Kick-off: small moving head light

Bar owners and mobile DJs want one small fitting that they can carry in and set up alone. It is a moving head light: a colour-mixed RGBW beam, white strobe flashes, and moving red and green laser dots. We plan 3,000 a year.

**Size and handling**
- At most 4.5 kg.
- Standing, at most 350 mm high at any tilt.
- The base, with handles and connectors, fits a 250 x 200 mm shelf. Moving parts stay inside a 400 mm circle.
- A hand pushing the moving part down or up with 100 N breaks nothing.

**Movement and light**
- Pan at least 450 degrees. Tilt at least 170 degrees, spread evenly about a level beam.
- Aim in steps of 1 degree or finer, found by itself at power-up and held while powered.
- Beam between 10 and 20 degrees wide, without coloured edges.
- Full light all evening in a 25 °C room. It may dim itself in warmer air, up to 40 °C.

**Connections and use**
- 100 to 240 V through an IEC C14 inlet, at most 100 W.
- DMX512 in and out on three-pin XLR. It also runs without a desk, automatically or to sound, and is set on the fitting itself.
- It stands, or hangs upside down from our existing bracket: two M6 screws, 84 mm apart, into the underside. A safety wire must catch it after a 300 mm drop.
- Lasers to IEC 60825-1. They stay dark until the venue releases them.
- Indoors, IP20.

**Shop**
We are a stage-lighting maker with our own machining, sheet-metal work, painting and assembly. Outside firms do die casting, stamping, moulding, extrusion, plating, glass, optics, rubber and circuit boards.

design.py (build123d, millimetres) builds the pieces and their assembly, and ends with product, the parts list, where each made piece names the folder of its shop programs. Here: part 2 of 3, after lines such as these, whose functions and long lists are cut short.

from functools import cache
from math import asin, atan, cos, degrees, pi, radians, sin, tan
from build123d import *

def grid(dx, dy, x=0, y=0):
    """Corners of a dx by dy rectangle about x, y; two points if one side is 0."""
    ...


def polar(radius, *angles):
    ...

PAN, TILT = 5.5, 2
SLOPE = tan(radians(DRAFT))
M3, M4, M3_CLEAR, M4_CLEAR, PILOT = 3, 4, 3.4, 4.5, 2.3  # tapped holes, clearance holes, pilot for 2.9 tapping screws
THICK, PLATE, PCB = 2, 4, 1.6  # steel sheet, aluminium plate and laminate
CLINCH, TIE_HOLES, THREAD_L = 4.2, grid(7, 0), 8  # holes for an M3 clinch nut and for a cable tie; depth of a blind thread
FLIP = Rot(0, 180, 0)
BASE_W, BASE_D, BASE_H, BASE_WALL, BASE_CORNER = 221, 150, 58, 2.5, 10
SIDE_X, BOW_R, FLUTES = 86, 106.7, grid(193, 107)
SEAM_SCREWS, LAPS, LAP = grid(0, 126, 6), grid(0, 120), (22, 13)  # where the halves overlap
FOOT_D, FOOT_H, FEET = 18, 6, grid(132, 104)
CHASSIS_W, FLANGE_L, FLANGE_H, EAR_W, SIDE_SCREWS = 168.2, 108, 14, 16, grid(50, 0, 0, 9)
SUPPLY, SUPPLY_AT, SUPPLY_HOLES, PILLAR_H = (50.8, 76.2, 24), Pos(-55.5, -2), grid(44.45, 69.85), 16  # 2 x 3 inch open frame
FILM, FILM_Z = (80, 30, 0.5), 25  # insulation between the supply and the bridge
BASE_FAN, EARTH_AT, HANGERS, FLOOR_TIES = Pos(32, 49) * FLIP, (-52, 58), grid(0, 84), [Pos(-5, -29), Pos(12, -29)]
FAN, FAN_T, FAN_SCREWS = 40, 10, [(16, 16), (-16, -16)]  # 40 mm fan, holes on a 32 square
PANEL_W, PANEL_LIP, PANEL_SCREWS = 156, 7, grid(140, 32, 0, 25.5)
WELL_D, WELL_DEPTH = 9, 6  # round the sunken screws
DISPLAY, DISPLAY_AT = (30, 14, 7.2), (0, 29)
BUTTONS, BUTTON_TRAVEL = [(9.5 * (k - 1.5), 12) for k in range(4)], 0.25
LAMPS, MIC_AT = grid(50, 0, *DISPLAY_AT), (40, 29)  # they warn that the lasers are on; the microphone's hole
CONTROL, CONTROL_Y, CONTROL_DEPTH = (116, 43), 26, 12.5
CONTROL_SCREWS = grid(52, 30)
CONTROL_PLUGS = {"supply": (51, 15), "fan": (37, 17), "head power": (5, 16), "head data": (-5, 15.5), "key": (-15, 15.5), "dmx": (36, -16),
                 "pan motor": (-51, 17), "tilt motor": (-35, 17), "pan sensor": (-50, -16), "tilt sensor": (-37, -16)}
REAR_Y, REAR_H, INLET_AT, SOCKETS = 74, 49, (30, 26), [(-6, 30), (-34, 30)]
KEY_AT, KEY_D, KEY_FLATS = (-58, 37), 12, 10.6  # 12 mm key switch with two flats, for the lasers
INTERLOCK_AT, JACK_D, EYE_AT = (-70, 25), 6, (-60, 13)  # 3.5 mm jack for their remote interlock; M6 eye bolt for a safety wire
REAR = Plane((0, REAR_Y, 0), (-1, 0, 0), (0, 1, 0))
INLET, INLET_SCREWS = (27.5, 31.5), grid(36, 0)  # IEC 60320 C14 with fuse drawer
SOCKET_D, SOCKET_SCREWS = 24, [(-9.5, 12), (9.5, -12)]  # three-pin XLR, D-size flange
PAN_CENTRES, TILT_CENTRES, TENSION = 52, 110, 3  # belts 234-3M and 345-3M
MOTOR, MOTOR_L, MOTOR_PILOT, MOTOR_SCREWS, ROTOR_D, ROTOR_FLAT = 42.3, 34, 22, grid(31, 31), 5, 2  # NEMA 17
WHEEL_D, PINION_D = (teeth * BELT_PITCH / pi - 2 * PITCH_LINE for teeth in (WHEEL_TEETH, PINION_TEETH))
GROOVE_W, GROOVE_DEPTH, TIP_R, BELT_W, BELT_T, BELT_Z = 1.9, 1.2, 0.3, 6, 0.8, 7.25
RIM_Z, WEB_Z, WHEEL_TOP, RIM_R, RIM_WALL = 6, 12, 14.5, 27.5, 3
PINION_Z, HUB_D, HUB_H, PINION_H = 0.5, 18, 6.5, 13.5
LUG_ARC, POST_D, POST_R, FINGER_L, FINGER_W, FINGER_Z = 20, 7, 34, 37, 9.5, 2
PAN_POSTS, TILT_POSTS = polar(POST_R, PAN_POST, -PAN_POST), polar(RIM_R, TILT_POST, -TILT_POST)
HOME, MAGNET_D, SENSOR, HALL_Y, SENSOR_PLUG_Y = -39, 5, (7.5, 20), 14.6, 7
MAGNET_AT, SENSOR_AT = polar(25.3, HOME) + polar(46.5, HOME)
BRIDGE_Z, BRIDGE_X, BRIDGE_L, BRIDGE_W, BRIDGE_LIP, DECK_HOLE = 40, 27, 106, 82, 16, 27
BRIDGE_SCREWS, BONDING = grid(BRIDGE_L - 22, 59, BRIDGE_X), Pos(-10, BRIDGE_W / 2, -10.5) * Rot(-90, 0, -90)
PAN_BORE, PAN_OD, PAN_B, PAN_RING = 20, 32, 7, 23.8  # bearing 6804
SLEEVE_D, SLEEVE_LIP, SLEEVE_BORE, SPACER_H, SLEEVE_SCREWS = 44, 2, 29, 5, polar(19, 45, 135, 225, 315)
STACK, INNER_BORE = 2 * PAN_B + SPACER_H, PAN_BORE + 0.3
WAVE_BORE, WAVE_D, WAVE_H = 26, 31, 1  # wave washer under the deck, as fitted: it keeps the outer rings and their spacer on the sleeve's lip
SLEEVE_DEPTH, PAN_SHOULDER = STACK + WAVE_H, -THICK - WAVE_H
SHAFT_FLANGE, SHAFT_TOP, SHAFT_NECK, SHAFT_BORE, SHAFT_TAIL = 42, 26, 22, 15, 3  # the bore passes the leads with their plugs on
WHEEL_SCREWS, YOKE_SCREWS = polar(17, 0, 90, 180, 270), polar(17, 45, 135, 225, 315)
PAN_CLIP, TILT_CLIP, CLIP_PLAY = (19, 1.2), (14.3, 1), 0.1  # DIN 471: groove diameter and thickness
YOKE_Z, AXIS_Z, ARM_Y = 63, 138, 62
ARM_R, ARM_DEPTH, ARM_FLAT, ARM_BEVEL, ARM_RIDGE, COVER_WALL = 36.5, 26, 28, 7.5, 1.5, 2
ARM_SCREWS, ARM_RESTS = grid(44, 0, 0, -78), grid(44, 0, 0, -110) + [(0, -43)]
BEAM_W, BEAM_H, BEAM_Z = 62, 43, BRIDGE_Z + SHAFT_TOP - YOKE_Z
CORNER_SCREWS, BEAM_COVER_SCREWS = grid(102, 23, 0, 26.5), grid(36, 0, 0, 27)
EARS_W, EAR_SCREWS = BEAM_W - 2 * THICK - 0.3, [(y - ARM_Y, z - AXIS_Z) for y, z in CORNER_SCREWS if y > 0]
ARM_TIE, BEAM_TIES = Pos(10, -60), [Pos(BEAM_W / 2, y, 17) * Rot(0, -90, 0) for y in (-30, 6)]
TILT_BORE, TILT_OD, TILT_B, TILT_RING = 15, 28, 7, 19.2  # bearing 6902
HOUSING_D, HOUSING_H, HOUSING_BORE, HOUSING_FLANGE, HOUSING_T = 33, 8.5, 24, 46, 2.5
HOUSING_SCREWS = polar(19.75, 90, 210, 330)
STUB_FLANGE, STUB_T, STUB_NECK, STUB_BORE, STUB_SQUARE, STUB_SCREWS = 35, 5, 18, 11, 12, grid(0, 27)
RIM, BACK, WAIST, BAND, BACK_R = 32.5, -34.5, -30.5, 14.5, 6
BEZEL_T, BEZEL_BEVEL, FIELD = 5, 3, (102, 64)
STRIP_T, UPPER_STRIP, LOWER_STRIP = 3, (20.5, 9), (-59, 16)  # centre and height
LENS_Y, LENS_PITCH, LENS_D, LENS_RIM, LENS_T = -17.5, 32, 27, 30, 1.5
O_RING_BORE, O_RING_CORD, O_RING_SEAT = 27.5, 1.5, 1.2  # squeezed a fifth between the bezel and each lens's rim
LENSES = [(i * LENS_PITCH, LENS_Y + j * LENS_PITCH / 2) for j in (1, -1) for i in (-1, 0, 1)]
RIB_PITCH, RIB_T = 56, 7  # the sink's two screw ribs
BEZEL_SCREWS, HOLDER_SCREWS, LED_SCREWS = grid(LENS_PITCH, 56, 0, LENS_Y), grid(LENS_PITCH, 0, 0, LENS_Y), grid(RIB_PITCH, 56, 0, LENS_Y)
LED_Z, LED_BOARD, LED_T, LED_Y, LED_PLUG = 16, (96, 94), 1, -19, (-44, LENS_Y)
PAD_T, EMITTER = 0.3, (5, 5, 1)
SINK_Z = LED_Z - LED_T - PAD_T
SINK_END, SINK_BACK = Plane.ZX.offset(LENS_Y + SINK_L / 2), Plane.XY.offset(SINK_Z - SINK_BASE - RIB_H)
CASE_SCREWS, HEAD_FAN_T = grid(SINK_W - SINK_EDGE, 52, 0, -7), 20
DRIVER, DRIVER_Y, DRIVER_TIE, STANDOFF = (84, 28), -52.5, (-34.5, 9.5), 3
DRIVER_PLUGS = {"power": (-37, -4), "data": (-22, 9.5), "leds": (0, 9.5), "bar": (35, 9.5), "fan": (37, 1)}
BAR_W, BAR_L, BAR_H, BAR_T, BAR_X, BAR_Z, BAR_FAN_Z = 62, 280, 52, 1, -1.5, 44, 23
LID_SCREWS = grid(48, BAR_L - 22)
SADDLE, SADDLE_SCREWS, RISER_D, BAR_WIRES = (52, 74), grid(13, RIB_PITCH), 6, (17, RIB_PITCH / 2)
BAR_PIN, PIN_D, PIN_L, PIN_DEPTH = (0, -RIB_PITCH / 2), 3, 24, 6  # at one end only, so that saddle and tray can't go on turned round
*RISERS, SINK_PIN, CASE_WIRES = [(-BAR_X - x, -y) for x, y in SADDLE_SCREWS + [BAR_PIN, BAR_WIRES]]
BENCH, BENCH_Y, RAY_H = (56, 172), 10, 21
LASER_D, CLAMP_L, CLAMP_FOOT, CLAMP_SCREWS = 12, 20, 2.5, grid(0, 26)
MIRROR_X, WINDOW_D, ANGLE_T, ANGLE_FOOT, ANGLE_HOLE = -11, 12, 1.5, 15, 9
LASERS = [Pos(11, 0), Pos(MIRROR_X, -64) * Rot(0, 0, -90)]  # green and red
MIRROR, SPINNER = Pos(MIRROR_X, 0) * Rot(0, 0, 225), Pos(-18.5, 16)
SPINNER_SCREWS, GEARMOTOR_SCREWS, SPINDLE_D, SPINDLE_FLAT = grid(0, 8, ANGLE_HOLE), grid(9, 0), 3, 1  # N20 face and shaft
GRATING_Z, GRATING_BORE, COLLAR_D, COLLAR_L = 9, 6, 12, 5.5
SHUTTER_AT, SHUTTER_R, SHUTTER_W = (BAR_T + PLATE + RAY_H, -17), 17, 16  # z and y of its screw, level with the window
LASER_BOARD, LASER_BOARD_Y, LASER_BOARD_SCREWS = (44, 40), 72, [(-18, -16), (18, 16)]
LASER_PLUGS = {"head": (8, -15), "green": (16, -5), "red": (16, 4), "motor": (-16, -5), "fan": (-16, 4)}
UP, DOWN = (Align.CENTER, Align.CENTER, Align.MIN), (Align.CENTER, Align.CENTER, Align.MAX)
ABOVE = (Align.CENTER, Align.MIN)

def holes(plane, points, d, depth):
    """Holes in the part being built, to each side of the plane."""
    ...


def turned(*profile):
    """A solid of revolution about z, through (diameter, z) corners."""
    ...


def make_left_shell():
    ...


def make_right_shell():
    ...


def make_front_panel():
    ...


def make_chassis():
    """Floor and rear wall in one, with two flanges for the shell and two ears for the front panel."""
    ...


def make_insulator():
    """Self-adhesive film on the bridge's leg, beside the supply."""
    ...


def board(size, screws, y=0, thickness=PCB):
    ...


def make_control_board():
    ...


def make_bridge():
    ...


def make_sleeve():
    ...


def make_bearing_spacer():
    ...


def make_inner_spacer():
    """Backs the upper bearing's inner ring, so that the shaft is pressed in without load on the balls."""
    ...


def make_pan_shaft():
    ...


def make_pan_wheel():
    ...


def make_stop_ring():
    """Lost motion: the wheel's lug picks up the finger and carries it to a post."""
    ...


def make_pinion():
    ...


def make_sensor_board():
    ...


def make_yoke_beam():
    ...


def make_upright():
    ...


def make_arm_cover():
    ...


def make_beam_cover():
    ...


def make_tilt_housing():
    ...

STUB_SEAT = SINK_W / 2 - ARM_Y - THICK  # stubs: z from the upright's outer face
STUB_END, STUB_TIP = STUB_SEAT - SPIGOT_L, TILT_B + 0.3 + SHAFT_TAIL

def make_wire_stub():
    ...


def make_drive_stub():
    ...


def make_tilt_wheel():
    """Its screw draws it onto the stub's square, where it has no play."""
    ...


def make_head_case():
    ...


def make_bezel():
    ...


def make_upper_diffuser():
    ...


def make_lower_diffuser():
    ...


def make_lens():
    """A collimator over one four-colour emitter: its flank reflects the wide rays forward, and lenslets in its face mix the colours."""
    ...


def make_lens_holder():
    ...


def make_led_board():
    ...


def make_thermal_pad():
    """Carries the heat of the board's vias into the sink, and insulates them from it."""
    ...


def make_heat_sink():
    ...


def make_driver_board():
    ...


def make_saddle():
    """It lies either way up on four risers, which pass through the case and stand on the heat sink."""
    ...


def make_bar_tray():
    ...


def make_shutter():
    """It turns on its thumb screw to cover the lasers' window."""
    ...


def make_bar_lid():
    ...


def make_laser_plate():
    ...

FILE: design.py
def clamp_section():
    with BuildSketch() as section:
        Rectangle(34, CLAMP_FOOT, align=ABOVE)
        Rectangle(6, RAY_H, align=ABOVE)
        with Locations((0, RAY_H)):
            Circle(LASER_D / 2 + 4)
        fillet([v for v in vertices() if v.Y < RAY_H - 1], 1)
    return section.sketch


def make_laser_clamp():
    with BuildPart() as clamp:
        with BuildSketch(Plane.YZ):
            add(clamp_section())
        extrude(amount=CLAMP_L / 2, both=True)
        holes(Plane.YZ, [(0, RAY_H)], LASER_D, CLAMP_L)
        holes(Plane.XY, CLAMP_SCREWS, M3_CLEAR, CLAMP_FOOT)
        holes(Plane.XY.offset(2 * RAY_H), [(0, 0)], M3, RAY_H)
    return clamp.part


def angle(height, length):
    with BuildPart() as bar:
        Box(ANGLE_FOOT, length, ANGLE_T, align=(Align.MIN, Align.CENTER, Align.MIN))
        Box(ANGLE_T, length, height, align=(Align.MIN, Align.CENTER, Align.MIN))
    return bar.part


def make_mirror_bracket():
    with BuildPart() as bracket:
        add(angle(ANGLE_FOOT, 10))
        holes(Plane.XY, [(ANGLE_HOLE, 0)], M3_CLEAR, ANGLE_T)
    return bracket.part


GEARMOTOR_FACE = Plane((ANGLE_T, 0, RAY_H), (0, 0, 1), (-1, 0, 0))


def make_motor_bracket():
    with BuildPart() as bracket:
        add(angle(2 * ANGLE_FOOT, 16))
        holes(Plane.XY, SPINNER_SCREWS, M3_CLEAR, ANGLE_T)
        holes(GEARMOTOR_FACE, [(0, 0)], 4.2, ANGLE_T)
        holes(GEARMOTOR_FACE, GEARMOTOR_SCREWS, 1.8, ANGLE_T)
    return bracket.part


def make_grating_hub():
    with BuildPart() as hub:
        Cylinder(COLLAR_D / 2, COLLAR_L, align=DOWN)
        Cylinder(GRATING_BORE / 2 - 0.1, 1, align=UP)
        Hole(SPINDLE_D / 2)
        holes(Plane.YZ.offset(COLLAR_D / 2), [(0, -COLLAR_L / 2)], M3, COLLAR_D / 2 - 0.5)
    return hub.part


def make_laser_board():
    return board(LASER_BOARD, LASER_BOARD_SCREWS)


# Bought parts

def make_screw(d, length, wafer=None):
    """Cross-recessed pan head: ISO 7045, or with d = 2.9, 3.5 or 4.2 a tapping screw."""
    head, height = wafer or {1.6: (3.2, 1.3), 2.9: (5.5, 2.4), 3: (5.6, 2.4), 3.5: (6.6, 2.9), 4: (8, 3.1), 4.2: (8, 3.5)}[d]
    with BuildPart() as screw:
        Cylinder(head / 2, height, align=UP)
        fillet(edges().sort_by(Axis.Z)[-1], height / 2)
        with BuildSketch(Plane.XY.offset(height)), PolarLocations(0, 2, angular_range=180):
            Rectangle(d, d / 4)
        extrude(amount=-0.6 * height, mode=Mode.SUBTRACT)
        Cylinder(d / 2, length, align=DOWN)
    return screw.part


def make_socket_screw(d, length, head, height, crown):
    with BuildPart() as screw:
        add(turned((0, -length), (d, -length), (d, 0), (head, 0), (head, height - (head - crown) / 2.5), (crown, height), (0, height)))
        with BuildSketch(Plane.XY.offset(height)):
            RegularPolygon(0.37 * d, 6)
        extrude(amount=-height / 2, mode=Mode.SUBTRACT)
    return screw.part


def make_nut(d, flats, height):
    with BuildPart() as nut:
        with BuildSketch():
            RegularPolygon(flats / 2, 6, major_radius=False)
        extrude(amount=height)
        Hole(d / 2)
    return nut.part


def make_bolt(d, length, flats, height):
    return make_nut(d, flats, height) + Pos(Z=height) * Cylinder(d / 2, height + length, align=DOWN)


def make_clinch_nut(shank):
    return turned((M3, -shank), (CLINCH, -shank), (CLINCH, 0), (6.3, 0), (6.3, 1.5), (M3, 1.5))


def make_ring(bore, d, height):
    return turned((bore, 0), (d, 0), (d, height), (bore, height))


def make_bush(hole):
    bore, head = hole - 1.4, hole + 1.5
    return turned((bore, -9.1), (hole, -9.1), (hole, 0), (head, 0), (head, 1.2), (bore, 1.2))


def make_circlip(groove, thickness):
    with BuildPart() as clip:
        add(make_ring(groove, groove + 4.5, thickness))
        Box(groove, 2, 3, align=(Align.MIN, Align.CENTER, Align.CENTER), mode=Mode.SUBTRACT)
    return clip.part


def make_stepper():
    with BuildPart() as motor:
        Box(MOTOR, MOTOR, MOTOR_L, align=DOWN)
        chamfer(edges().filter_by(Axis.Z), 4)
        Cylinder(MOTOR_PILOT / 2, 2, align=UP)
        with Locations((0, -MOTOR / 2, 6 - MOTOR_L)):
            Box(12, 8, 6)
        holes(Plane.XY, [(0, 0)], ROTOR_D + 0.05, MOTOR_L - 4)
        holes(Plane.XY, MOTOR_SCREWS, M3, 5)
    return motor.part


def make_motor_shaft(d, flat, inside, outside):
    with BuildPart() as shaft:
        with BuildSketch():
            Circle(d / 2)
            split(bisect_by=Plane.YZ.offset(flat), keep=Keep.BOTTOM)
        extrude(amount=outside)
        with Locations(Pos(Z=2)):
            Cylinder(d / 2, inside + 2, align=DOWN)
    return shaft.part


def make_belt(centres):
    """The belt's back, on the tips of the teeth."""
    lean = 90 - degrees(asin((WHEEL_D - PINION_D) / 2 / centres))
    with BuildPart() as belt:
        with BuildSketch(Plane.XY.offset(BELT_Z)):
            for grow, mode in ((BELT_T, Mode.ADD), (0, Mode.SUBTRACT)):
                with BuildLine():
                    large = CenterArc((0, 0), WHEEL_D / 2 + grow, lean, 360 - 2 * lean)
                    small = CenterArc((centres, 0), PINION_D / 2 + grow, -lean, 2 * lean)
                    Line(large @ 1, small @ 0)
                    Line(small @ 1, large @ 0)
                make_face(mode=mode)
        extrude(amount=BELT_W)
    return belt.part


def make_tie():
    with BuildPart() as tie:
        with BuildSketch(Plane.XZ), Locations((0, 3.25)):
            RectangleRounded(8, 8.5, 1.6)
            RectangleRounded(6, 6.5, 0.6, mode=Mode.SUBTRACT)
        extrude(amount=1.25, both=True)
        with Locations(Pos(Z=6.5)):
            Box(4.5, 4.5, 3.5, align=UP)
    return tie.part


def make_fan(depth):
    """It blows toward its struts, which lie on z = 0."""
    with BuildPart() as fan:
        with BuildSketch():
            RectangleRounded(FAN, FAN, 3)
            Circle(FAN / 2 - 1, mode=Mode.SUBTRACT)
        extrude(amount=depth)
        with BuildSketch():
            Circle(10)
            with PolarLocations(14, 3):
                Rectangle(11, 2)
        extrude(amount=2)
        Cylinder(3, depth - 2, align=UP)
        holes(Plane.XY, grid(32, 32), 3.3, depth)
    return fan.part


def make_impeller(depth):
    with BuildPart() as impeller:
        add(turned((6.1, 2.5), (20, 2.5), (20, depth - 0.5), (0, depth - 0.5), (0, depth - 2), (6.1, depth - 2)))
        with Locations(Pos(Z=depth / 2 + 1)), PolarLocations(13.5, 7):
            Box(9, 8, 0.8, rotation=(40, 0, 0))
    return impeller.part


def make_supply():
    with BuildPart() as supply:
        Box(*SUPPLY[:2], PCB, align=UP)
        with Locations(Pos(Z=-2.5)):
            Box(SUPPLY[0] - 4, SUPPLY[1] - 22, SUPPLY[2], align=UP)
        with GridLocations(0, SUPPLY[1] - 10, 1, 2):  # headers for mains and 24 V
            Box(16, 8, 11, align=UP)
        holes(Plane.XY, SUPPLY_HOLES, 3.3, PCB)
    return supply.part


def make_inlet():
    with BuildPart() as inlet:
        with BuildSketch():
            RectangleRounded(INLET[0] + 3, INLET[1] + 3, 2)
            SlotOverall(44, 9)
        extrude(amount=3)
        Box(INLET[0] - 0.7, INLET[1] - 0.7, 18, align=DOWN)
        with BuildSketch(Pos(0, 5, 3)):
            Rectangle(24, 16)
            chamfer(vertices().group_by(Axis.Y)[-1], 4)
        extrude(amount=-17, mode=Mode.SUBTRACT)
        with Locations((-7, 3), (7, 3), (0, 7)):
            Box(2, 4, 25, align=DOWN)
        with Locations((0, -10, 3)):
            Box(24, 8, 2)
        holes(Plane.XY, INLET_SCREWS, M3_CLEAR, 3)
    return inlet.part

def make_socket(male):
    with BuildPart() as socket:
        with BuildSketch():
            RectangleRounded(26, 31, 3.5)
        extrude(amount=3)
        Cylinder(SOCKET_D / 2 - 0.2, 19, align=DOWN)
        with Locations(Pos(Z=-14)):
            add(make_ring(0 if male else 15.8, 19.2, 17), mode=Mode.SUBTRACT)
        with Locations(*polar(4, 0, 180, 270)):
            Cylinder(1.2, 24, align=DOWN)
            if not male:
                Cylinder(1.3, 20, mode=Mode.SUBTRACT)
        holes(Plane.XY, SOCKET_SCREWS, M3_CLEAR, 3)
    return socket.part

def make_key_switch():
    with BuildPart() as switch:
        Cylinder(KEY_D / 2, 18, align=DOWN)
        Box(KEY_FLATS, KEY_D, 36, mode=Mode.INTERSECT)
        Cone(7.5, 6.5, 2.5, align=UP)
        with Locations(Pos(Z=-18)), GridLocations(5, 0, 2, 1):
            Box(0.5, 2.5, 5, align=DOWN)
        holes(Plane.XY, [(0, 0)], 8.05, 12)
    return switch.part


def make_key():
    """The key in its barrel."""
    with BuildPart() as key:
        with BuildSketch(Plane.XZ):
            Rectangle(5, 8, align=ABOVE)
            with Locations((0, 12)):
                RectangleRounded(15, 12, 4)
        extrude(amount=0.8, both=True)
        with Locations(Pos(Z=2.5)):
            Cylinder(4, 14.5, align=DOWN)
    return key.part


def make_eye_bolt():
    with BuildPart() as eye:
        Cone(8.5, 7, 5, align=UP)
        Cylinder(3, 13, align=DOWN)
        with Locations(Pos(Z=16)):
            Torus(11, 3, rotation=(90, 0, 0))
    return eye.part


def make_earth_tag():
    with BuildPart() as tag:
        Cylinder(4, 0.8, align=UP)
        Box(12, 4, 0.8, align=(Align.MAX, Align.CENTER, Align.MIN))
        Hole(2.15)
    return tag.part


def make_display():
    with BuildPart() as display:
        Box(*DISPLAY, align=UP)
        with BuildSketch(Plane.XY.offset(DISPLAY[2])), GridLocations(7.2, 0, 4, 1):
            with Locations((-0.6, -4.2), (0, 0), (0.6, 4.2)):
                Rectangle(3, 0.8)
            with Locations((-2.4, -2.1), (1.8, -2.1), (-1.8, 2.1), (2.4, 2.1)):
                Rectangle(0.8, 3.4, rotation=-8)
            with Locations((2.7, -4.4)):
                Circle(0.45)
        extrude(amount=-1, mode=Mode.SUBTRACT)
    return display.part


def make_emitter():
    with BuildPart() as emitter:
        Box(*EMITTER, align=UP)
        with Locations(Pos(Z=EMITTER[2])):
            Sphere(2.2, 0, align=UP)
    return emitter.part


def make_switch():
    with BuildPart() as switch:
        Box(6, 6, 3.5, align=UP)
        holes(Plane.XY.offset(3.5), [(0, 0)], 3.6, 2 + BUTTON_TRAVEL)
    return switch.part


def make_gearmotor():
    with BuildPart() as motor:
        Cylinder(6, 24, align=DOWN)
        Box(12, 10, 48, mode=Mode.INTERSECT)
        Box(12, 10, 9, align=DOWN)
        Cylinder(2, 0.7, align=UP)
        holes(Plane.XY, [(0, 0)], 3.05, 6)
        holes(Plane.XY, GEARMOTOR_SCREWS, 1.6, 2.5)
    return motor.part


if __name__ == "__main__":
    base = Pos(Z=FOOT_H)
    front = base * Plane.XZ.offset(BASE_D / 2).location
    rear = base * REAR.location
    control = front * Pos(0, CONTROL_Y, -CONTROL_DEPTH) * FLIP
    sides = [Rot(Z=a) * Plane.YZ.location for a in (0, 180)]
    pan = base * Pos(Z=BRIDGE_Z)
    spindle = pan * Rot(Z=PAN)
    yoke = base * Pos(Z=YOKE_Z) * Rot(Z=PAN)
    arms = [yoke * Rot(Z=a) * Pos(Z=AXIS_Z) * Plane.XZ.offset(ARM_Y).location for a in (0, 180)]
    stubs = [arms[0] * Pos(Z=THICK) * Rot(Z=-TILT), arms[1] * Pos(Z=THICK) * Rot(Z=TILT)]
    tilt = arms[1] * Pos(Z=THICK) * Rot(Z=-90)
    motors = [pan * Pos(PAN_CENTRES, 0), tilt * Pos(TILT_CENTRES, 0)]
    sensors = [drive * Pos(SENSOR_AT) * Rot(Z=HOME + 90) for drive in (pan, tilt)]
    bar = yoke * Pos(Z=AXIS_Z) * Rot(Y=TILT) * Pos(BAR_X, 0, BAR_Z)
    head = bar * Plane((-BAR_X, 0, -BAR_Z), (0, -1, 0), (-1, 0, 0)).location
    driver = head * SINK_BACK.location * Pos(0, DRIVER_Y, -STANDOFF) * FLIP
    bench = bar * Pos(Z=BAR_T + PLATE)
    laser_board = bench * Pos(0, LASER_BOARD_Y, STANDOFF)
    spinner = bench * SPINNER * GEARMOTOR_FACE.location
    bar_end = bar * Plane.XZ.offset(BAR_L / 2).location * Pos(0, BAR_FAN_Z)
    shutter = bar * Plane.ZY.offset(BAR_W / 2).location * Pos(SHUTTER_AT)
    fans = [base * BASE_FAN * Pos(Z=-THICK - FAN_T), bar_end * Pos(Z=-BAR_T) * FLIP, head * Pos(0, LENS_Y, WAIST + COVER_WALL + HEAD_FAN_T) * FLIP]
    supply = base * SUPPLY_AT * Pos(Z=THICK + PILLAR_H)
    earths = [base * Pos(*EARTH_AT, THICK), pan * BONDING]
    tags = [earths[0] * Pos(Z=0.5) * Rot(Z=160), earths[0] * Pos(Z=4.5) * Rot(Z=115), earths[1] * Pos(Z=0.5)]
    flanges = [rear * Pos(INLET_AT) * Pos(p) for p in INLET_SCREWS] + [rear * Pos(s) * Pos(p) for s in SOCKETS for p in SOCKET_SCREWS]
    ties = [*(base * t for t in FLOOR_TIES), *(yoke * t for t in BEAM_TIES), arms[0] * ARM_TIE, driver * Pos(DRIVER_TIE)]
    pan_bearings = [pan * Pos(Z=PAN_SHOULDER - z) for z in (STACK, PAN_B)]
    bushes = [stubs[0] * Pos(Z=STUB_TIP), stubs[0] * Pos(Z=STUB_END) * FLIP, bench * Pos(BAR_WIRES)]
    key, interlock, eye = (rear * Pos(p) for p in (KEY_AT, INTERLOCK_AT, EYE_AT))
    laser = Pos(15, 0, RAY_H) * Rot(Y=-90)

    def each(piece, points, z, *frames, down=False):
        return [frame * Pos(x, y, z) * Rot(Y=180 * down) * piece for frame in frames for x, y in points]

    ONE = [(0, 0)]
    m3 = {length: make_screw(3, length) for length in (5, 6, 8, 10, 16, 30)}  # machine screws are driven with thread locker
    set_screw = {length: turned((0, -length), (M3, -length), (M3, 0), (1.6, 0), (1.6, -2), (0, -2)) for length in (4, 5, 6)}
    module = turned((0, 0), (LASER_D - 0.05, 0), (LASER_D - 0.05, 30), (4, 30), (4, 28), (0, 28))
    nut = make_clinch_nut(1.4)
    clinched = [(sheet, copy) for sheet, copies in [
        ("Chassis-1", each(nut, FEET, THICK, base) + each(nut, PANEL_SCREWS, -WELL_DEPTH - BASE_WALL - THICK, front, down=True)),
        ("Chassis-1", each(nut, SIDE_SCREWS, CHASSIS_W / 2 - THICK, *[base * s for s in sides], down=True)),
        ("Bridge-1", each(nut, BRIDGE_SCREWS, 2 * THICK, base) + each(nut, [SENSOR_AT], -THICK, pan, down=True)),
        ("Yoke beam-1", each(nut, BEAM_COVER_SCREWS, BEAM_W / 2 - THICK, *[yoke * s for s in sides], down=True)),
        *[(f"Upright-{k}", each(nut, HOUSING_SCREWS, 0, arm, down=True) + each(nut, EAR_SCREWS, EARS_W / 2 - THICK, arm * Rot(Y=-90), down=True)
           + each(nut, EAR_SCREWS, THICK - EARS_W / 2, arm * Rot(Y=-90))) for k, arm in enumerate(arms, 1)],
        ("Upright-2", each(nut, [SENSOR_AT], -THICK, tilt, down=True))] for copy in copies]

    assembly = Compound(children=[
        base * make_chassis(),  # Chassis
        *[copy for _, copy in clinched],  # Clinch nut
        *each(make_tie(), ONE, 0, *ties),  # Cable tie
        base * make_left_shell(),  # Left shell
        base * make_right_shell(),  # Right shell
        *each(make_screw(2.9, 8), SEAM_SCREWS, BASE_H - 1, base),  # Seam screw
        *each(m3[6], SIDE_SCREWS, SIDE_X + SLOPE * (BASE_H - 8), *[base * s for s in sides]),  # Shell screw
        *each(turned((7, -FOOT_H), (FOOT_D - 2, -FOOT_H), (FOOT_D, 0), (3.2, 0), (3.2, -2.5), (7, -2.5)), FEET, 0, base),  # Foot
        *each(m3[6], FEET, -2.5, base, down=True),  # Foot screw
        *each(turned((6, -1.5), (13, -1.5), (13, 0), (9, 0), (9, 11), (6, 11)), HANGERS, 0, base),  # Rivet nut
        supply * make_supply(),  # Power supply
        *each(Rot(Z=90) * make_nut(3, 4.7, PILLAR_H), SUPPLY_HOLES, -PILLAR_H, supply),  # Pillar
        *each(m3[6], SUPPLY_HOLES, 0, base * SUPPLY_AT, down=True),  # Pillar screw
        *each(m3[6], SUPPLY_HOLES, PCB, supply),  # Supply screw
        earths[0] * Pos(Z=-THICK) * FLIP * make_screw(4, 12),  # Earth stud
        earths[1] * Pos(Z=-THICK) * FLIP * make_screw(4, 8),  # Bridge earth stud
        *each(make_ring(4.3, 8, 0.5), ONE, 0, *earths),  # Toothed washer
        *each(make_earth_tag(), ONE, 0, *tags),  # Earth tag
        *each(make_nut(4, 7, 3.2), ONE, 0.8, *tags),  # Earth nut
        *each(make_fan(FAN_T), ONE, 0, *fans[:2]),  # Fan
        *each(make_impeller(FAN_T), ONE, 0, *fans[:2]),  # Impeller
        *each(m3[16], FAN_SCREWS, 0, base * BASE_FAN, bar_end),  # Grille screw
        *each(make_nut(3, 5.5, 4), FAN_SCREWS, 0, fans[0], bar_end * Pos(Z=-BAR_T - FAN_T), down=True),  # Grille nut
        rear * Pos(INLET_AT) * make_inlet(),  # Mains inlet
        rear * Pos(SOCKETS[0]) * make_socket(True),  # DMX in
        rear * Pos(SOCKETS[1]) * make_socket(False),  # DMX out
        *each(m3[8], ONE, 3, *flanges),  # Flange screw
        *each(make_nut(3, 5.5, 2.4), ONE, -THICK, *flanges, down=True),  # Flange nut
        key * make_key_switch(),  # Key switch
        key * make_key(),  # Key
        key * Pos(Z=-THICK) * FLIP * make_nut(KEY_D, 14, 2.5),  # Key nut
        interlock * turned((0, -16), (JACK_D, -16), (JACK_D, 0), (8, 0), (8, 1.5), (3.5, 1.5), (3.5, -13), (0, -13)),  # Interlock socket
        interlock * Pos(Z=-THICK) * FLIP * make_nut(JACK_D, 10, 3),  # Interlock nut
        interlock * turned((0, -12.5), (3.5, -12.5), (3.5, 1.5), (8, 1.5), (7, 14), (0, 14)),  # Interlock plug
        eye * make_eye_bolt(),  # Safety eye
        eye * Pos(Z=-THICK) * FLIP * make_ring(6.4, 12, 1.6),  # Eye washer
        eye * Pos(Z=-THICK - 1.6) * FLIP * make_nut(6, 10, 7),  # Eye nut
        front * make_front_panel(),  # Front panel
        *each(m3[6], PANEL_SCREWS, -WELL_DEPTH, front),  # Panel screw
        control * make_control_board(),  # Control board
        *each(make_screw(2.9, 8), CONTROL_SCREWS, PCB, control),  # Control screw
        front * Pos(*DISPLAY_AT, -CONTROL_DEPTH) * make_display(),  # Display
        *each(make_switch(), BUTTONS, -CONTROL_DEPTH, front),  # Switch
        *each(make_ring(0, 3.5, 8), BUTTONS, 1.5 - CONTROL_DEPTH, front),  # Button
        *each(turned((0, 0), (5.8, 0), (5.8, 1), (5, 1), (5, 6.1), (4.3, 7.4), (2.5, 8.3), (0, 8.6)), LAMPS, -CONTROL_DEPTH, front),  # Laser lamp
        pan * make_bridge(),  # Bridge
        base * Pos(BRIDGE_X - BRIDGE_L / 2, 0, FILM_Z) * sides[1] * make_insulator(),  # Insulator
        *each(make_screw(3, 6, wafer=(7, 1)), BRIDGE_SCREWS, 0, base, down=True),  # Bridge screw
        pan * Pos(Z=-THICK) * make_sleeve(),  # Sleeve
        *each(make_socket_screw(3, 8, 5.7, 1.65, 2.3), SLEEVE_SCREWS, 0, pan),  # Sleeve screw
        *each(make_ring(PAN_RING + 0.4, PAN_OD, PAN_B), ONE, 0, *pan_bearings),  # Pan bearing outer
        *each(make_ring(PAN_BORE, PAN_RING, PAN_B), ONE, 0, *pan_bearings),  # Pan bearing inner
        pan_bearings[0] * Pos(Z=PAN_B) * make_bearing_spacer(),  # Bearing spacer
        pan_bearings[0] * Pos(Z=PAN_B) * make_inner_spacer(),  # Inner spacer
        pan * Pos(Z=PAN_SHOULDER) * make_ring(WAVE_BORE, WAVE_D, WAVE_H),  # Wave washer
        spindle * make_pan_shaft(),  # Pan shaft
        pan_bearings[0] * Pos(Z=-PAN_CLIP[1]) * make_circlip(*PAN_CLIP),  # Pan circlip
        spindle * make_pan_wheel(),  # Pan wheel
        *each(m3[10], WHEEL_SCREWS, WEB_Z, spindle, down=True),  # Wheel screw
        pan * make_stop_ring(),  # Stop ring
        *each(make_socket_screw(4, 5, POST_D, 4, 6.3), PAN_POSTS, 0, pan),  # Stop screw
        *each(make_socket_screw(4, 5, POST_D, 4, 6.3), TILT_POSTS, 0, tilt),  # Stop screw
        *each(make_nut(4, 7, 2), PAN_POSTS, -THICK, pan, down=True),  # Stop nut
        *each(make_nut(4, 7, 2), TILT_POSTS, -THICK, tilt, down=True),  # Stop nut
        *each(make_stepper(), ONE, -THICK, *motors),  # Stepper
        *each(make_motor_shaft(ROTOR_D - 0.01, ROTOR_FLAT, MOTOR_L - 4, 16), ONE, -THICK, *motors),  # Stepper shaft
        *each(make_bolt(3, 6, 5.5, 2), MOTOR_SCREWS, 0, *motors),  # Stepper bolt
        *each(make_pinion(), ONE, PINION_Z, *motors),  # Pinion
        *[m * Pos(ROTOR_FLAT + 6, 0, PINION_Z + HUB_H / 2) * Rot(Y=90) * set_screw[6] for m in motors],  # Pinion screw
        pan * make_belt(PAN_CENTRES),  # Pan belt
        tilt * make_belt(TILT_CENTRES),  # Tilt belt
        *each(make_sensor_board(), ONE, 0, *sensors),  # Sensor board
        *each(m3[6], ONE, PCB, *sensors),  # Sensor screw
        *each(make_ring(0, MAGNET_D, WEB_Z - RIM_Z), [MAGNET_AT], RIM_Z, spindle, tilt * Rot(Z=TILT)),  # Magnet
        yoke * make_yoke_beam(),  # Yoke beam
        *each(make_screw(4, 12), YOKE_SCREWS, BEAM_Z + THICK, yoke),  # Yoke screw
        *each(make_bush(SHAFT_BORE), ONE, 0, pan_bearings[0] * Pos(Z=-SHAFT_TAIL) * FLIP, yoke * Pos(Z=BEAM_Z + THICK)),  # Shaft bush
        *each(make_upright(), ONE, 0, *arms),  # Upright
        *each(m3[6], CORNER_SCREWS, BEAM_W / 2, *[yoke * s for s in sides]),  # Corner screw
        *each(make_beam_cover(), ONE, 0, *[yoke * s for s in sides]),  # Beam cover
        *each(m3[6], BEAM_COVER_SCREWS, BEAM_W / 2 + COVER_WALL, *[yoke * s for s in sides]),  # Beam cover screw
        *each(make_arm_cover(), ONE, 0, *arms),  # Arm cover
        *each(make_screw(3.5, 9.5), ARM_SCREWS, 0, *arms, down=True),  # Arm screw
        *each(make_tilt_housing(), ONE, THICK, *arms),  # Tilt housing
        *each(m3[6], HOUSING_SCREWS, THICK + HOUSING_T, *arms),  # Housing screw
        *each(make_ring(TILT_RING + 0.5, TILT_OD, TILT_B), ONE, THICK, *arms),  # Tilt bearing outer
        *each(make_ring(TILT_BORE, TILT_RING, TILT_B), ONE, THICK, *arms),  # Tilt bearing inner
        stubs[0] * make_wire_stub(),  # Wire stub
        stubs[0] * Pos(Z=TILT_B + 0.35) * make_circlip(*TILT_CLIP),  # Tilt circlip
        stubs[1] * make_drive_stub(),  # Drive stub
        *each(make_screw(4, 12), STUB_SCREWS, STUB_SEAT + STUB_T, *stubs),  # Stub screw
        tilt * Rot(Z=TILT) * make_tilt_wheel(),  # Tilt wheel
        tilt * Pos(Z=WHEEL_TOP) * make_ring(4.3, 20, 1.25),  # Hub washer
        tilt * Pos(Z=WHEEL_TOP + 1.25) * make_screw(4, 8),  # Hub screw
        fans[2] * make_fan(HEAD_FAN_T),  # Head fan
        fans[2] * make_impeller(HEAD_FAN_T),  # Head impeller
        *each(make_screw(4.2, 9.5), FAN_SCREWS, WAIST, head * Pos(0, LENS_Y), down=True),  # Fan screw
        head * make_heat_sink(),  # Heat sink
        *each(make_bush(STUB_BORE), ONE, 0, *bushes),  # Cable bush
        driver * make_driver_board(),  # Driver board
        *each(make_ring(3.2, 6, STANDOFF), grid(RIB_PITCH, 0), -STANDOFF, driver),  # Standoff
        *each(make_ring(3.2, 6, STANDOFF), LASER_BOARD_SCREWS, -STANDOFF, laser_board),  # Standoff
        *each(m3[10], grid(RIB_PITCH, 0), PCB, driver),  # Driver screw
        *each(m3[8], LASER_BOARD_SCREWS, PCB, laser_board),  # Standoff screw
        head * Pos(Z=SINK_Z) * make_thermal_pad(),  # Thermal pad
        head * Pos(Z=LED_Z - LED_T) * make_led_board(),  # LED board
        *each(make_emitter(), LENSES, LED_Z, head),  # LED emitter

        *each(m3[8], LED_SCREWS, LED_Z, head),  # Board screw
        head * Pos(Z=LED_Z) * make_lens_holder(),  # Lens holder
        *each(m3[8], HOLDER_SCREWS, LED_Z + 2, head),  # Holder screw
        *each(make_lens(), LENSES, RIM, head),  # Lens
        *each(Torus((O_RING_BORE + O_RING_CORD) / 2, O_RING_CORD / 2), LENSES, RIM + O_RING_SEAT / 2, head),  # Lens O-ring
        head * make_head_case(),  # Head case
        *each(m3[8], CASE_SCREWS, -COVER_WALL, head * SINK_BACK.location, down=True),  # Case screw

        head * Pos(Z=RIM) * make_bezel(),  # Bezel
        *each(make_screw(2.9, 9.5), BEZEL_SCREWS, RIM + BEZEL_T / 2, head),  # Bezel screw
        head * Pos(0, UPPER_STRIP[0], RIM + BEZEL_T) * make_upper_diffuser(),  # Upper diffuser
        head * Pos(0, LOWER_STRIP[0], RIM + BEZEL_T) * make_lower_diffuser(),  # Lower diffuser
        *each(make_ring(3.2, RISER_D, BAR_Z - PLATE - SINK_END.origin.Y), RISERS, 0, head * SINK_END.location),  # Riser
        head * SINK_END.location * Pos(*SINK_PIN, -PIN_DEPTH) * make_ring(1.8, PIN_D, PIN_L),  # Key pin
        bar * Pos(Z=-PLATE) * make_saddle(),  # Saddle
        bar * make_bar_tray(),  # Bar tray
        bar * make_bar_lid(),  # Bar lid
        *each(make_clinch_nut(0.95), LID_SCREWS, 2 * BAR_T, bar),  # Lid nut
        *each(make_clinch_nut(0.95), ONE, -BAR_T, shutter, down=True),  # Lid nut
        shutter * make_shutter(),  # Shutter
        shutter * Pos(Z=BAR_T) * turned((0, -6), (3, -6), (3, 0), (12, 0), (12, 2.5), (0, 2.5)),  # Shutter screw
        *each(make_screw(3, 4, wafer=(5.5, 0.8)), LID_SCREWS, 0, bar, down=True),  # Lid screw
        bar * Pos(Z=BAR_T) * make_laser_plate(),  # Laser plate
        *each(m3[30], SADDLE_SCREWS, 0, bench),  # Saddle screw
        *each(make_laser_clamp(), ONE, 0, *[bench * p for p in LASERS]),  # Laser clamp
        *each(m3[6], CLAMP_SCREWS, CLAMP_FOOT, *[bench * p for p in LASERS]),  # Clamp screw
        *each(set_screw[4], ONE, RAY_H + LASER_D / 2 + 3.97, *[bench * p for p in LASERS]),  # Clamp set screw
        bench * LASERS[0] * laser * module,  # Green laser
        bench * LASERS[1] * laser * module,  # Red laser
        bench * MIRROR * make_mirror_bracket(),  # Mirror bracket
        bench * MIRROR * Pos(-0.5, 0, RAY_H - 3) * Box(1, 12, 16),  # Dichroic mirror
        bench * SPINNER * make_motor_bracket(),  # Motor bracket
        *each(m3[5], [(ANGLE_HOLE, 0)], ANGLE_T, bench * MIRROR),  # Bracket screw
        *each(m3[5], SPINNER_SCREWS, ANGLE_T, bench * SPINNER),  # Bracket screw
        spinner * make_gearmotor(),  # Gearmotor
        spinner * make_motor_shaft(SPINDLE_D - 0.02, SPINDLE_FLAT, 6, 10),  # Gearmotor shaft
        *each(make_screw(1.6, 3), GEARMOTOR_SCREWS, ANGLE_T, spinner),  # Gearmotor screw
        spinner * Pos(Z=GRATING_Z) * make_grating_hub(),  # Grating hub
        spinner * Pos(SPINDLE_FLAT + 5, 0, GRATING_Z - COLLAR_L / 2) * Rot(Y=90) * set_screw[5],  # Grating screw
        spinner * Pos(Z=GRATING_Z) * make_ring(GRATING_BORE, 40, 1),  # Turning grating
        bench * Pos(BAR_T + 0.5 - BAR_W / 2, 0, RAY_H) * Box(1, 22, 22),  # Fixed grating
        laser_board * make_laser_board(),  # Laser board
    ])

    BLACK, PAINT = "#1b1c1f plastic", "#17181f paint"
    MADE = {
        ("ABS V0", BLACK): ["Left shell", "Right shell", "Front panel", "Arm cover", "Beam cover", "Head case", "Bezel"],
        ("PA6-GF30", "black plastic"): ["Pan wheel", "Tilt wheel", "Stop ring"],
        ("PC", "white plastic"): ["Lens holder"],
        ("PC V0", "black plastic"): ["Insulator"],
        ("acrylic", "clear"): ["Lens"],
        ("acrylic", "#c9c9c2 plastic"): ["Upper diffuser", "Lower diffuser"],  # an opal grade
        ("steel DC01", PAINT): ["Chassis", "Upright"],
        ("galvanised steel DX51D", "zinc steel"): ["Bridge", "Yoke beam"],
        ("aluminium 5052-H32", PAINT): ["Bar tray", "Bar lid", "Saddle", "Shutter"],
        ("aluminium 5052-H32", "aluminium"): ["Laser plate"],
        ("aluminium 6061-T6", "aluminium"): ["Sleeve", "Bearing spacer", "Inner spacer", "Pan shaft", "Pinion", "Tilt housing", "Grating hub"],
        ("aluminium 6063-T6", "aluminium"): ["Heat sink", "Laser clamp", "Mirror bracket", "Motor bracket"],
        ("free-cutting steel 11SMnPb30", "blackened steel"): ["Wire stub", "Drive stub"],
        ("silicone", "grey rubber"): ["Thermal pad"],  # a ceramic-filled grade of 3 W/m K
        ("FR4", "green plastic"): ["Control board", "Driver board", "Laser board", "Sensor board"],
        ("FR4", "white plastic"): ["LED board"],
    }
    BLACK_SCREWS = {"ISO7045 M3x6": ["Shell screw", "Panel screw", "Beam cover screw"], "ISO7045 M3x8": ["Flange screw", "Case screw"],
                    "TAPPING 2.9x8": ["Seam screw"], "TAPPING 4.2x9.5": ["Fan screw"]}
    STANDARD = {
        "ISO7045 M1.6x3": ["Gearmotor screw"], "ISO7045 M3x5": ["Bracket screw"],
        "ISO7045 M3x6": ["Foot screw", "Pillar screw", "Supply screw", "Sensor screw", "Corner screw", "Housing screw", "Clamp screw"],
        "ISO7045 M3x8": ["Holder screw", "Standoff screw", "Board screw"], "ISO7045 M3x10": ["Wheel screw", "Driver screw"],
        "ISO7045 M3x16": ["Grille screw"], "ISO7045 M3x30": ["Saddle screw"],
        "ISO7045 M4x8": ["Hub screw", "Bridge earth stud"], "ISO7045 M4x12": ["Earth stud", "Yoke screw", "Stub screw"],
        "TAPPING 2.9x8": ["Control screw"], "TAPPING 2.9x9.5": ["Bezel screw"], "TAPPING 3.5x9.5": ["Arm screw"],
        "ISO7380 M3x8": ["Sleeve screw"], "ISO4762 M4x5": ["Stop screw"], "ISO4017 M3x6": ["Stepper bolt"],
        "ISO4026 M3x4": ["Clamp set screw"], "ISO4026 M3x5": ["Grating screw"], "ISO4026 M3x6": ["Pinion screw"],
        "ISO4032 M3": ["Flange nut"], "ISO10511 M3": ["Grille nut"], "ISO4032 M4": ["Earth nut"], "ISO4035 M4": ["Stop nut"], "MAGNET 5x6": ["Magnet"],
        "ISO4035 M6x0.5": ["Interlock nut"], "ISO7089 M6": ["Eye washer"], "ISO7040 M6": ["Eye nut"],
        "BEARING 6804": ["Pan bearing outer", "Pan bearing inner"], "BEARING 6902": ["Tilt bearing outer", "Tilt bearing inner"],
    }

    def unit(name, material, finish, grams, **more):
        return {"bought": name, "material": material, "finish": finish, "grams": grams, **more}

    def tapped(d, pitch, points, depth, start=0):
        return [{"male": False, "d": d, "pitch": pitch, "from": [x, y, start], "to": [x, y, depth]} for x, y in points]

    def threaded(d, pitch, length):
        return [{"male": True, "d": d, "pitch": pitch, "from": [0, 0, 0], "to": [0, 0, -length]}]

    LOCK = "key switch 12 mm, off-on, 1 A, key comes out when off"
    STEPPER = "NEMA 17 stepper motor 42 x 34, D shaft 5 x 16, 1.8 deg, 0.8 A, holding torque 0.28 N m"
    BLOWER, HEAD_BLOWER = (f"axial fan 40 x 40 x {depth}, 24 V 1.2 W" for depth in (FAN_T, HEAD_FAN_T))
    TACT, GEARED = "tactile push switch 6 x 6 x 9.5, 1.6 N", "N20 gearmotor 5 V 30 rpm 0.3 W"
    UNITS = {
        "Stepper": unit(STEPPER, "steel", "blackened steel", 200, threads=tapped(3, 0.5, MOTOR_SCREWS, -5)),
        "Stepper shaft": unit(STEPPER, "steel", "steel", 7),
        "Fan": unit(BLOWER, "PBT", "black plastic", 10), "Impeller": unit(BLOWER, "PBT", "black plastic", 4),
        "Head fan": unit(HEAD_BLOWER, "PBT", "black plastic", 18), "Head impeller": unit(HEAD_BLOWER, "PBT", "black plastic", 8),
        "Switch": unit(TACT, "PA6", "black plastic", 0.3), "Button": unit(TACT, "PA6", "black plastic", 0.1),
        "Gearmotor": unit(GEARED, "steel", "steel", 9, threads=tapped(1.6, 0.35, GEARMOTOR_SCREWS, -2.5)),
        "Gearmotor shaft": unit(GEARED, "steel", "steel", 1),
        "Pan belt": unit("timing belt HTD 234-3M-6", "rubber", "black rubber", 3),
        "Tilt belt": unit("timing belt HTD 345-3M-6", "rubber", "black rubber", 5),
        "Pan circlip": unit("circlip DIN 471 20 x 1.2", "spring steel", "blackened steel", 1.3, flexible=True),
        "Tilt circlip": unit("circlip DIN 471 15 x 1", "spring steel", "blackened steel", 0.7, flexible=True),
        "Lid screw": unit("wafer-head screw M3 x 4", "steel", "blackened steel", 0.3, threads=threaded(3, 0.5, 4)),
        "Bridge screw": unit("wafer-head screw M3 x 6", "steel", "blackened steel", 0.5, threads=threaded(3, 0.5, 6)),  # lower than the rivet nuts that a hanging bracket seats on
        "Shutter screw": unit("knurled thumb screw M3 x 6", "steel", "blackened steel", 2.5, threads=threaded(3, 0.5, 6)),
        "Safety eye": unit("forged eye bolt M6 x 13", "steel", "zinc steel", 25, threads=threaded(6, 1, 13)),
        "Key switch": unit(LOCK, "zinc", "chrome", 9, threads=threaded(KEY_D, 1, 10)), "Key": unit(LOCK, "brass", "chrome", 6),
        "Key nut": unit("panel nut M12 x 1, 14 across flats", "brass", "chrome", 1.2, threads=tapped(KEY_D, 1, ONE, 2.5)),
        "Interlock socket": unit("3.5 mm mono jack socket, insulated, thread M6 x 0.5", "PA6", "black plastic", 1.5, threads=threaded(JACK_D, 0.5, 7)),
        "Interlock plug": unit("3.5 mm mono shorting plug", "brass", "black plastic", 2),
        "Clinch nut": unit("self-clinching nut M3 for sheet of 1.4 mm and more", "steel", "zinc steel", 0.4, threads=tapped(3, 0.5, ONE, 1.5, -1.4)),
        "Lid nut": unit("self-clinching nut M3 for 1 mm sheet", "steel", "zinc steel", 0.3, threads=tapped(3, 0.5, ONE, 1.5, -0.95)),
        "Pillar": unit(f"hexagon standoff M3 x {PILLAR_H}, female both ends", "brass", "brass", 1.6, threads=tapped(3, 0.5, ONE, PILLAR_H)),
        "Riser": unit("aluminium spacer 6 x 3.2 x 12", "aluminium", "aluminium", 0.7),
        "Toothed washer": unit("toothed lock washer DIN 6797 A 4.3", "spring steel", "zinc steel", 0.1),
        "Wave washer": unit("wave washer 26 x 31 x 0.5 for a 32 bearing, three waves, 1.6 high when free", "spring steel", "blackened steel", 0.9),
        "Key pin": unit("spring pin ISO 8752 3 x 24", "spring steel", "blackened steel", 0.8),
        "Lens O-ring": unit("ORING 27.5x1.5", "silicone", "black rubber", 0.2),  # 40 Shore A, so that the six don't bow the bezel
        "Hub washer": unit("fender washer 4.3 x 20 x 1.25", "steel", "zinc steel", 3),
        "Cable tie": unit("nylon cable tie 2.5 mm wide", "PA6", "black plastic", 0.15),
        "Foot": unit("screw-on rubber foot 18 x 6", "rubber", "black rubber", 1.5),  # its screw bears on a moulded-in steel washer
        "Rivet nut": unit("rivet nut M6", "steel", "zinc steel", 4, threads=tapped(6, 1, ONE, 11)),
        "Cable bush": unit("push-in nylon cable bush for an 11 mm hole", "PA6", "black plastic", 0.3),
        "Shaft bush": unit("push-in nylon cable bush for a 15 mm hole", "PA6", "black plastic", 0.4),
        "Standoff": unit("nylon spacer 6 x 3.2 x 3", "PA6", "white plastic", 0.1),
        "Power supply": unit("open-frame power supply 100-240 V AC to 24 V DC 65 W", "FR4", "green plastic", 110),
        "Mains inlet": unit("IEC C14 mains inlet 250 V with fuse drawer and fuse T2A", "PA6", "black plastic", 16),
        "DMX in": unit("XLR 3-pin male panel connector", "PA6", "black plastic", 12),
        "DMX out": unit("XLR 3-pin female panel connector", "PA6", "black plastic", 14),
        "Earth tag": unit("crimp ring terminal M4", "copper", "tin", 0.6),
        "Display": unit("four-digit seven-segment display 0.36 inch, red", "PC", "#4a4448 plastic", 4, inside="#ff2850 plastic"),
        "Laser lamp": unit("LED 5 mm, white, 8.6 high", "PC", "clear", 0.3),
        "LED emitter": unit("4-in-1 RGBW power LED 5 x 5, 4 W at 360 mA a die", "ceramic", "clear", 0.1),
        "Green laser": unit("laser module 532 nm 30 mW with driver, 5 V, 12 x 30", "brass", "brass", 16),
        "Red laser": unit("laser module 650 nm 100 mW with driver, 5 V, 12 x 30", "brass", "brass", 16),
        "Dichroic mirror": unit("dichroic glass 12 x 16 x 1", "glass", "clear", 0.5),
        "Turning grating": unit("diffraction grating disc 40 x 1", "acrylic", "clear", 1.5),
        "Fixed grating": unit("diffraction grating 22 x 22 x 1", "acrylic", "clear", 0.6),
    }

    def at(frame, *point):
        return list((frame * Pos(*point)).position)

    def way(frame, *direction):
        return list((Rot(*frame.orientation) * Pos(*(direction or (0, 0, 1)))).position)

    def n(name, last=1, first=1):
        return [f"{name}-{k}" for k in range(first, last + 1)]

    def put(copies, frame, *direction, travel=45):
        return {"put": copies, "from": way(frame, *direction), "travel": travel}

    def group(name, steps, frame, *direction, travel=70):
        return [{"group": name, "steps": steps}, put(["@" + name], frame, *direction, travel=travel)]

    def members(steps):
        return [c for s in steps for c in (members(s["steps"]) if "group" in s else s["put"]) if c[0] != "@"]

    BELOW = (0, 0, -1)

    def nuts_in(*sheets):
        return {f"Clinch nut-{k}": copy.location for k, (sheet, copy) in enumerate(clinched, 1) if sheet in sheets}

    def clinch(sheet):
        return [{"put": [sheet]}, *(put([name], place, travel=4) for name, place in nuts_in(sheet).items())]

    def tied(last, first):
        return {"put": n("Cable tie", last, first), "in_place": "tied"}

    def motor_steps(k):
        frame = motors[k - 1]
        return [put(n("Stop screw", 2 * k, 2 * k - 1) + [f"Sensor board-{k}"], frame), put(n("Stop nut", 2 * k, 2 * k - 1), frame, *BELOW, travel=6), put([f"Sensor screw-{k}"], frame),
                *group(f"motor {k}", [{"put": [f"Stepper-{k}", f"Stepper shaft-{k}"]}, put([f"Pinion-{k}"], frame), put([f"Pinion screw-{k}"], frame, 1, 0, 0)], frame, *BELOW),
                put(n("Stepper bolt", 4 * k, 4 * k - 3), frame)]

    def upright_steps(k):
        arm = arms[k - 1]
        housing = [{"put": [f"Tilt housing-{k}"]}, put([f"Tilt bearing outer-{k}", f"Tilt bearing inner-{k}"], arm, *BELOW)]
        return [*clinch(f"Upright-{k}"), *group(f"housing {k}", housing, arm), put(n("Housing screw", 3 * k, 3 * k - 2), arm)]

    sleeve_steps = [{"put": n("Sleeve")}, put(["Pan bearing outer-1", "Pan bearing inner-1"], pan), put(n("Bearing spacer") + n("Inner spacer"), pan),
                    put(["Pan bearing outer-2", "Pan bearing inner-2"], pan), put(n("Wave washer"), pan)]
    pan_steps = [
        *clinch("Bridge-1"), {"put": n("Bridge earth stud"), "path": [[0, -12, 0], [20, 0, 0], [0, 0, -45]]},
        *[put([c], earths[1]) for c in ("Toothed washer-2", "Earth tag-3", "Earth nut-3")],
        put(n("Insulator"), sides[1]), *group("sleeve", sleeve_steps, pan, *BELOW), put(n("Sleeve screw", 4), pan), *motor_steps(1), put(n("Stop ring") + n("Pan belt"), pan),
        *group("spindle", [{"put": n("Pan shaft")}, put(n("Pan wheel"), pan, *BELOW), put(n("Wheel screw", 4) + n("Magnet"), pan, *BELOW)], pan),
        put(n("Pan circlip"), pan, *BELOW), put(["Shaft bush-1"], pan, *BELOW)]
    front_steps = [{"put": n("Control board")}, put(n("Display") + n("Switch", 4) + n("Button", 4) + n("Laser lamp", 2), front), put(n("Front panel"), front), put(n("Control screw", 4), control)]
    bench_steps = [
        {"put": n("Laser plate")}, put(["Cable bush-3"], bar), put(n("Laser clamp", 2) + n("Mirror bracket") + n("Motor bracket") + n("Standoff", 4, 3), bar),
        put(n("Clamp screw", 4) + n("Bracket screw", 3) + n("Laser board"), bar), put(n("Green laser"), bar, 1, 0, 0), put(n("Red laser"), bar, 0, -1, 0),
        put(n("Clamp set screw", 2) + n("Standoff screw", 2) + n("Dichroic mirror"), bar), put(n("Gearmotor") + n("Gearmotor shaft"), spinner, *BELOW),
        put(n("Gearmotor screw", 2), spinner), put(n("Grating hub"), spinner), put(n("Grating screw"), bar), put(n("Turning grating"), spinner)]
    lid_steps = [{"put": n("Bar lid")}, put(n("Lid nut", 4), bar, travel=4), put(["Fan-2", "Impeller-2"], fans[1]), put(n("Grille screw", 4, 3), bar_end),
                 put(n("Grille nut", 4, 3), fans[1])]
    head_steps = [
        {"put": n("Heat sink")}, put(n("Standoff", 2), driver), put(n("Driver board"), driver), put(n("Driver screw", 2), driver),
        put(n("Thermal pad"), head), *group("lit board", [{"put": n("LED board")}, put(n("LED emitter", 6), head)], head), put(n("Board screw", 4), head),
        put(n("Lens holder"), head), put(n("Holder screw", 2) + n("Lens", 6), head),
        *group("wire stub", [{"put": n("Wire stub")}, *(put([f"Cable bush-{k}"], bushes[k - 1]) for k in (1, 2))], arms[0]), put(n("Stub screw", 2), arms[0]),
        put(n("Drive stub"), arms[1]), put(n("Stub screw", 4, 3), arms[1]), *group("bezel", [{"put": n("Bezel")}, put(n("Lens O-ring", 6), head, *BELOW)], head),
        put(n("Bezel screw", 4) + n("Upper diffuser") + n("Lower diffuser"), head),
        put(n("Key pin") + n("Riser", 4), bar), put(n("Saddle"), bar), put(n("Bar tray"), bar), put(["Lid nut-5"], shutter, *BELOW, travel=4), put(n("Fixed grating"), bar), *group("laser bench", bench_steps, bar),
        put(n("Saddle screw", 4), bar, travel=85), *group("lid", lid_steps, bar), put(n("Lid screw", 4), bar, *BELOW),
        put(n("Shutter"), shutter), put(n("Shutter screw"), shutter)]
    case_steps = [*group("case", [{"put": n("Head case")}, put(n("Head fan") + n("Head impeller"), head, travel=70), put(n("Fan screw", 2), head, *BELOW)], head, *BELOW, travel=90),
                  put(n("Case screw", 4), head, *BELOW)]
    tilt_steps = [
        *head_steps, *group("near upright", upright_steps(1), arms[0]), put(n("Tilt circlip"), arms[0]),
        *group("far upright", upright_steps(2) + motor_steps(2), tilt), put(n("Tilt belt"), tilt),
        *group("tilt wheel", [{"put": n("Tilt wheel")}, put(["Magnet-2"], tilt, *BELOW)], tilt), put(n("Hub washer"), tilt), put(n("Hub screw"), tilt)]
    order = [
        *clinch("Chassis-1"), put(n("Rivet nut", 2) + n("Foot", 4) + n("Earth stud"), base, *BELOW),
        put(n("Safety eye") + n("Key switch") + n("Key") + n("Interlock socket"), rear), put(n("Interlock plug"), rear),
        put(n("Eye washer") + n("Key nut") + n("Interlock nut"), rear, *BELOW), put(n("Eye nut"), rear, *BELOW),
        *[put([c], base) for c in ("Toothed washer-1", "Earth tag-1", "Earth nut-1", "Earth tag-2", "Earth nut-2")],
        put(n("Pillar", 4) + n("Fan") + n("Impeller"), base), put(n("Foot screw", 4) + n("Pillar screw", 4) + n("Grille screw", 2), base, *BELOW),
        put(n("Grille nut", 2), base), put(n("DMX in") + n("DMX out"), rear), put(n("Flange screw", 6, 3), rear), put(n("Flange nut", 6, 3), rear, *BELOW),
        put(n("Mains inlet"), rear), put(n("Flange screw", 2), rear), put(n("Flange nut", 2), rear, *BELOW),
        put(n("Power supply"), base), put(n("Supply screw", 4), base), *group("pan drive", pan_steps, base), put(n("Bridge screw", 4), base, *BELOW),
        *group("beam", clinch("Yoke beam-1"), yoke), put(n("Yoke screw", 4) + ["Shaft bush-2"], yoke), *group("head and uprights", tilt_steps, yoke),
        *[put(n("Corner screw", 4 * k, 4 * k - 3), yoke * side) for k, side in enumerate(sides, 1)],
        tied(6, 1), *group("front panel", front_steps, front), put(n("Panel screw", 4), front),  # the leads are threaded, tied and plugged in while all covers are off
        put(n("Left shell"), sides[1], travel=110), put(n("Shell screw", 4, 3), sides[1]), put(n("Right shell"), sides[0], travel=110), put(n("Shell screw", 2), sides[0]),
        *[{"put": [f"Seam screw-{k}"], "path": [[0, 0, 9.2], [0, y, 0]]} for k, (_, y) in enumerate(SEAM_SCREWS, 1)],  # driven with the yoke panned aside
        *case_steps,
        *[s for k, arm in enumerate(arms, 1) for s in (put([f"Arm cover-{k}"], arm), put(n("Arm screw", 2 * k, 2 * k - 1), arm, *BELOW))],
        *[s for k, side in enumerate(sides, 1) for s in (put([f"Beam cover-{k}"], yoke * side), put(n("Beam cover screw", 2 * k, 2 * k - 1), yoke * side))]]

    def on(body, frame, *points):
        return [(body, Vector(at(frame, *p))) for p in points]

    def cable(d, colour, path, shift=Vector()):
        ways = [(path[min(k + 1, len(path) - 1)][1] - path[max(k - 1, 0)][1]).normalized() for k in range(len(path))]
        return {"d": d, "finish": f"{colour} plastic", "through": [[body, list(p + shift), list(w)] for (body, p), w in zip(path, ways)]}

    def pair(path, across=(1, 0, 0), d=1.3):
        return [cable(d, colour, path, Vector(across) * side) for colour, side in (("red", -1), ("black", 1))]

    def control_plug(name):
        return on("base", control, (*CONTROL_PLUGS[name], 14), (*CONTROL_PLUGS[name], 7))

    def driver_plug(name):
        return on("head", driver, (*DRIVER_PLUGS[name], 12), (*DRIVER_PLUGS[name], PCB))

    def laser_plug(name):
        return on("head", laser_board, (*LASER_PLUGS[name], 16), (*LASER_PLUGS[name], 7))

    def inlet_tab(x, y):
        return on("base", rear * Pos(INLET_AT), (x, y, -25), (x, y, -30))

    def terminal(x, end):
        return on("base", supply, (x, 33 * end, 18), (x, 33 * end, 11))

    def lug(k):
        return on("base", tags[k], (-10, 0, 0.8), (-15, 0, 2))

    def through_tie(body, k, x, heading):
        return on(body, ties[k], (x, -3 * heading, 4.25), (x, 3 * heading, 4.25))

    def down_the_shaft(x, y, tie):
        """And round a quarter circle of 22 radius to a tie on the floor."""
        side = FLOOR_TIES[tie].position.X
        bend = [(x + side * (1 - cos(a)) * 0.8, y - 22 * (1 - cos(a)), 26.5 - 22 * sin(a)) for a in (0, pi / 6, pi / 3, pi / 2)]
        return on("yoke", spindle, (x + 6, y, 42), (x, y, 34), (x, y, 29)) + on("base", base, *bend) + through_tie("base", tie, x, -1)

    def tilt_leads(x):
        return through_tie("yoke", 3, -x, -1) + down_the_shaft(x, 3, 1) + on("base", base, (x + 14, -42, 8))
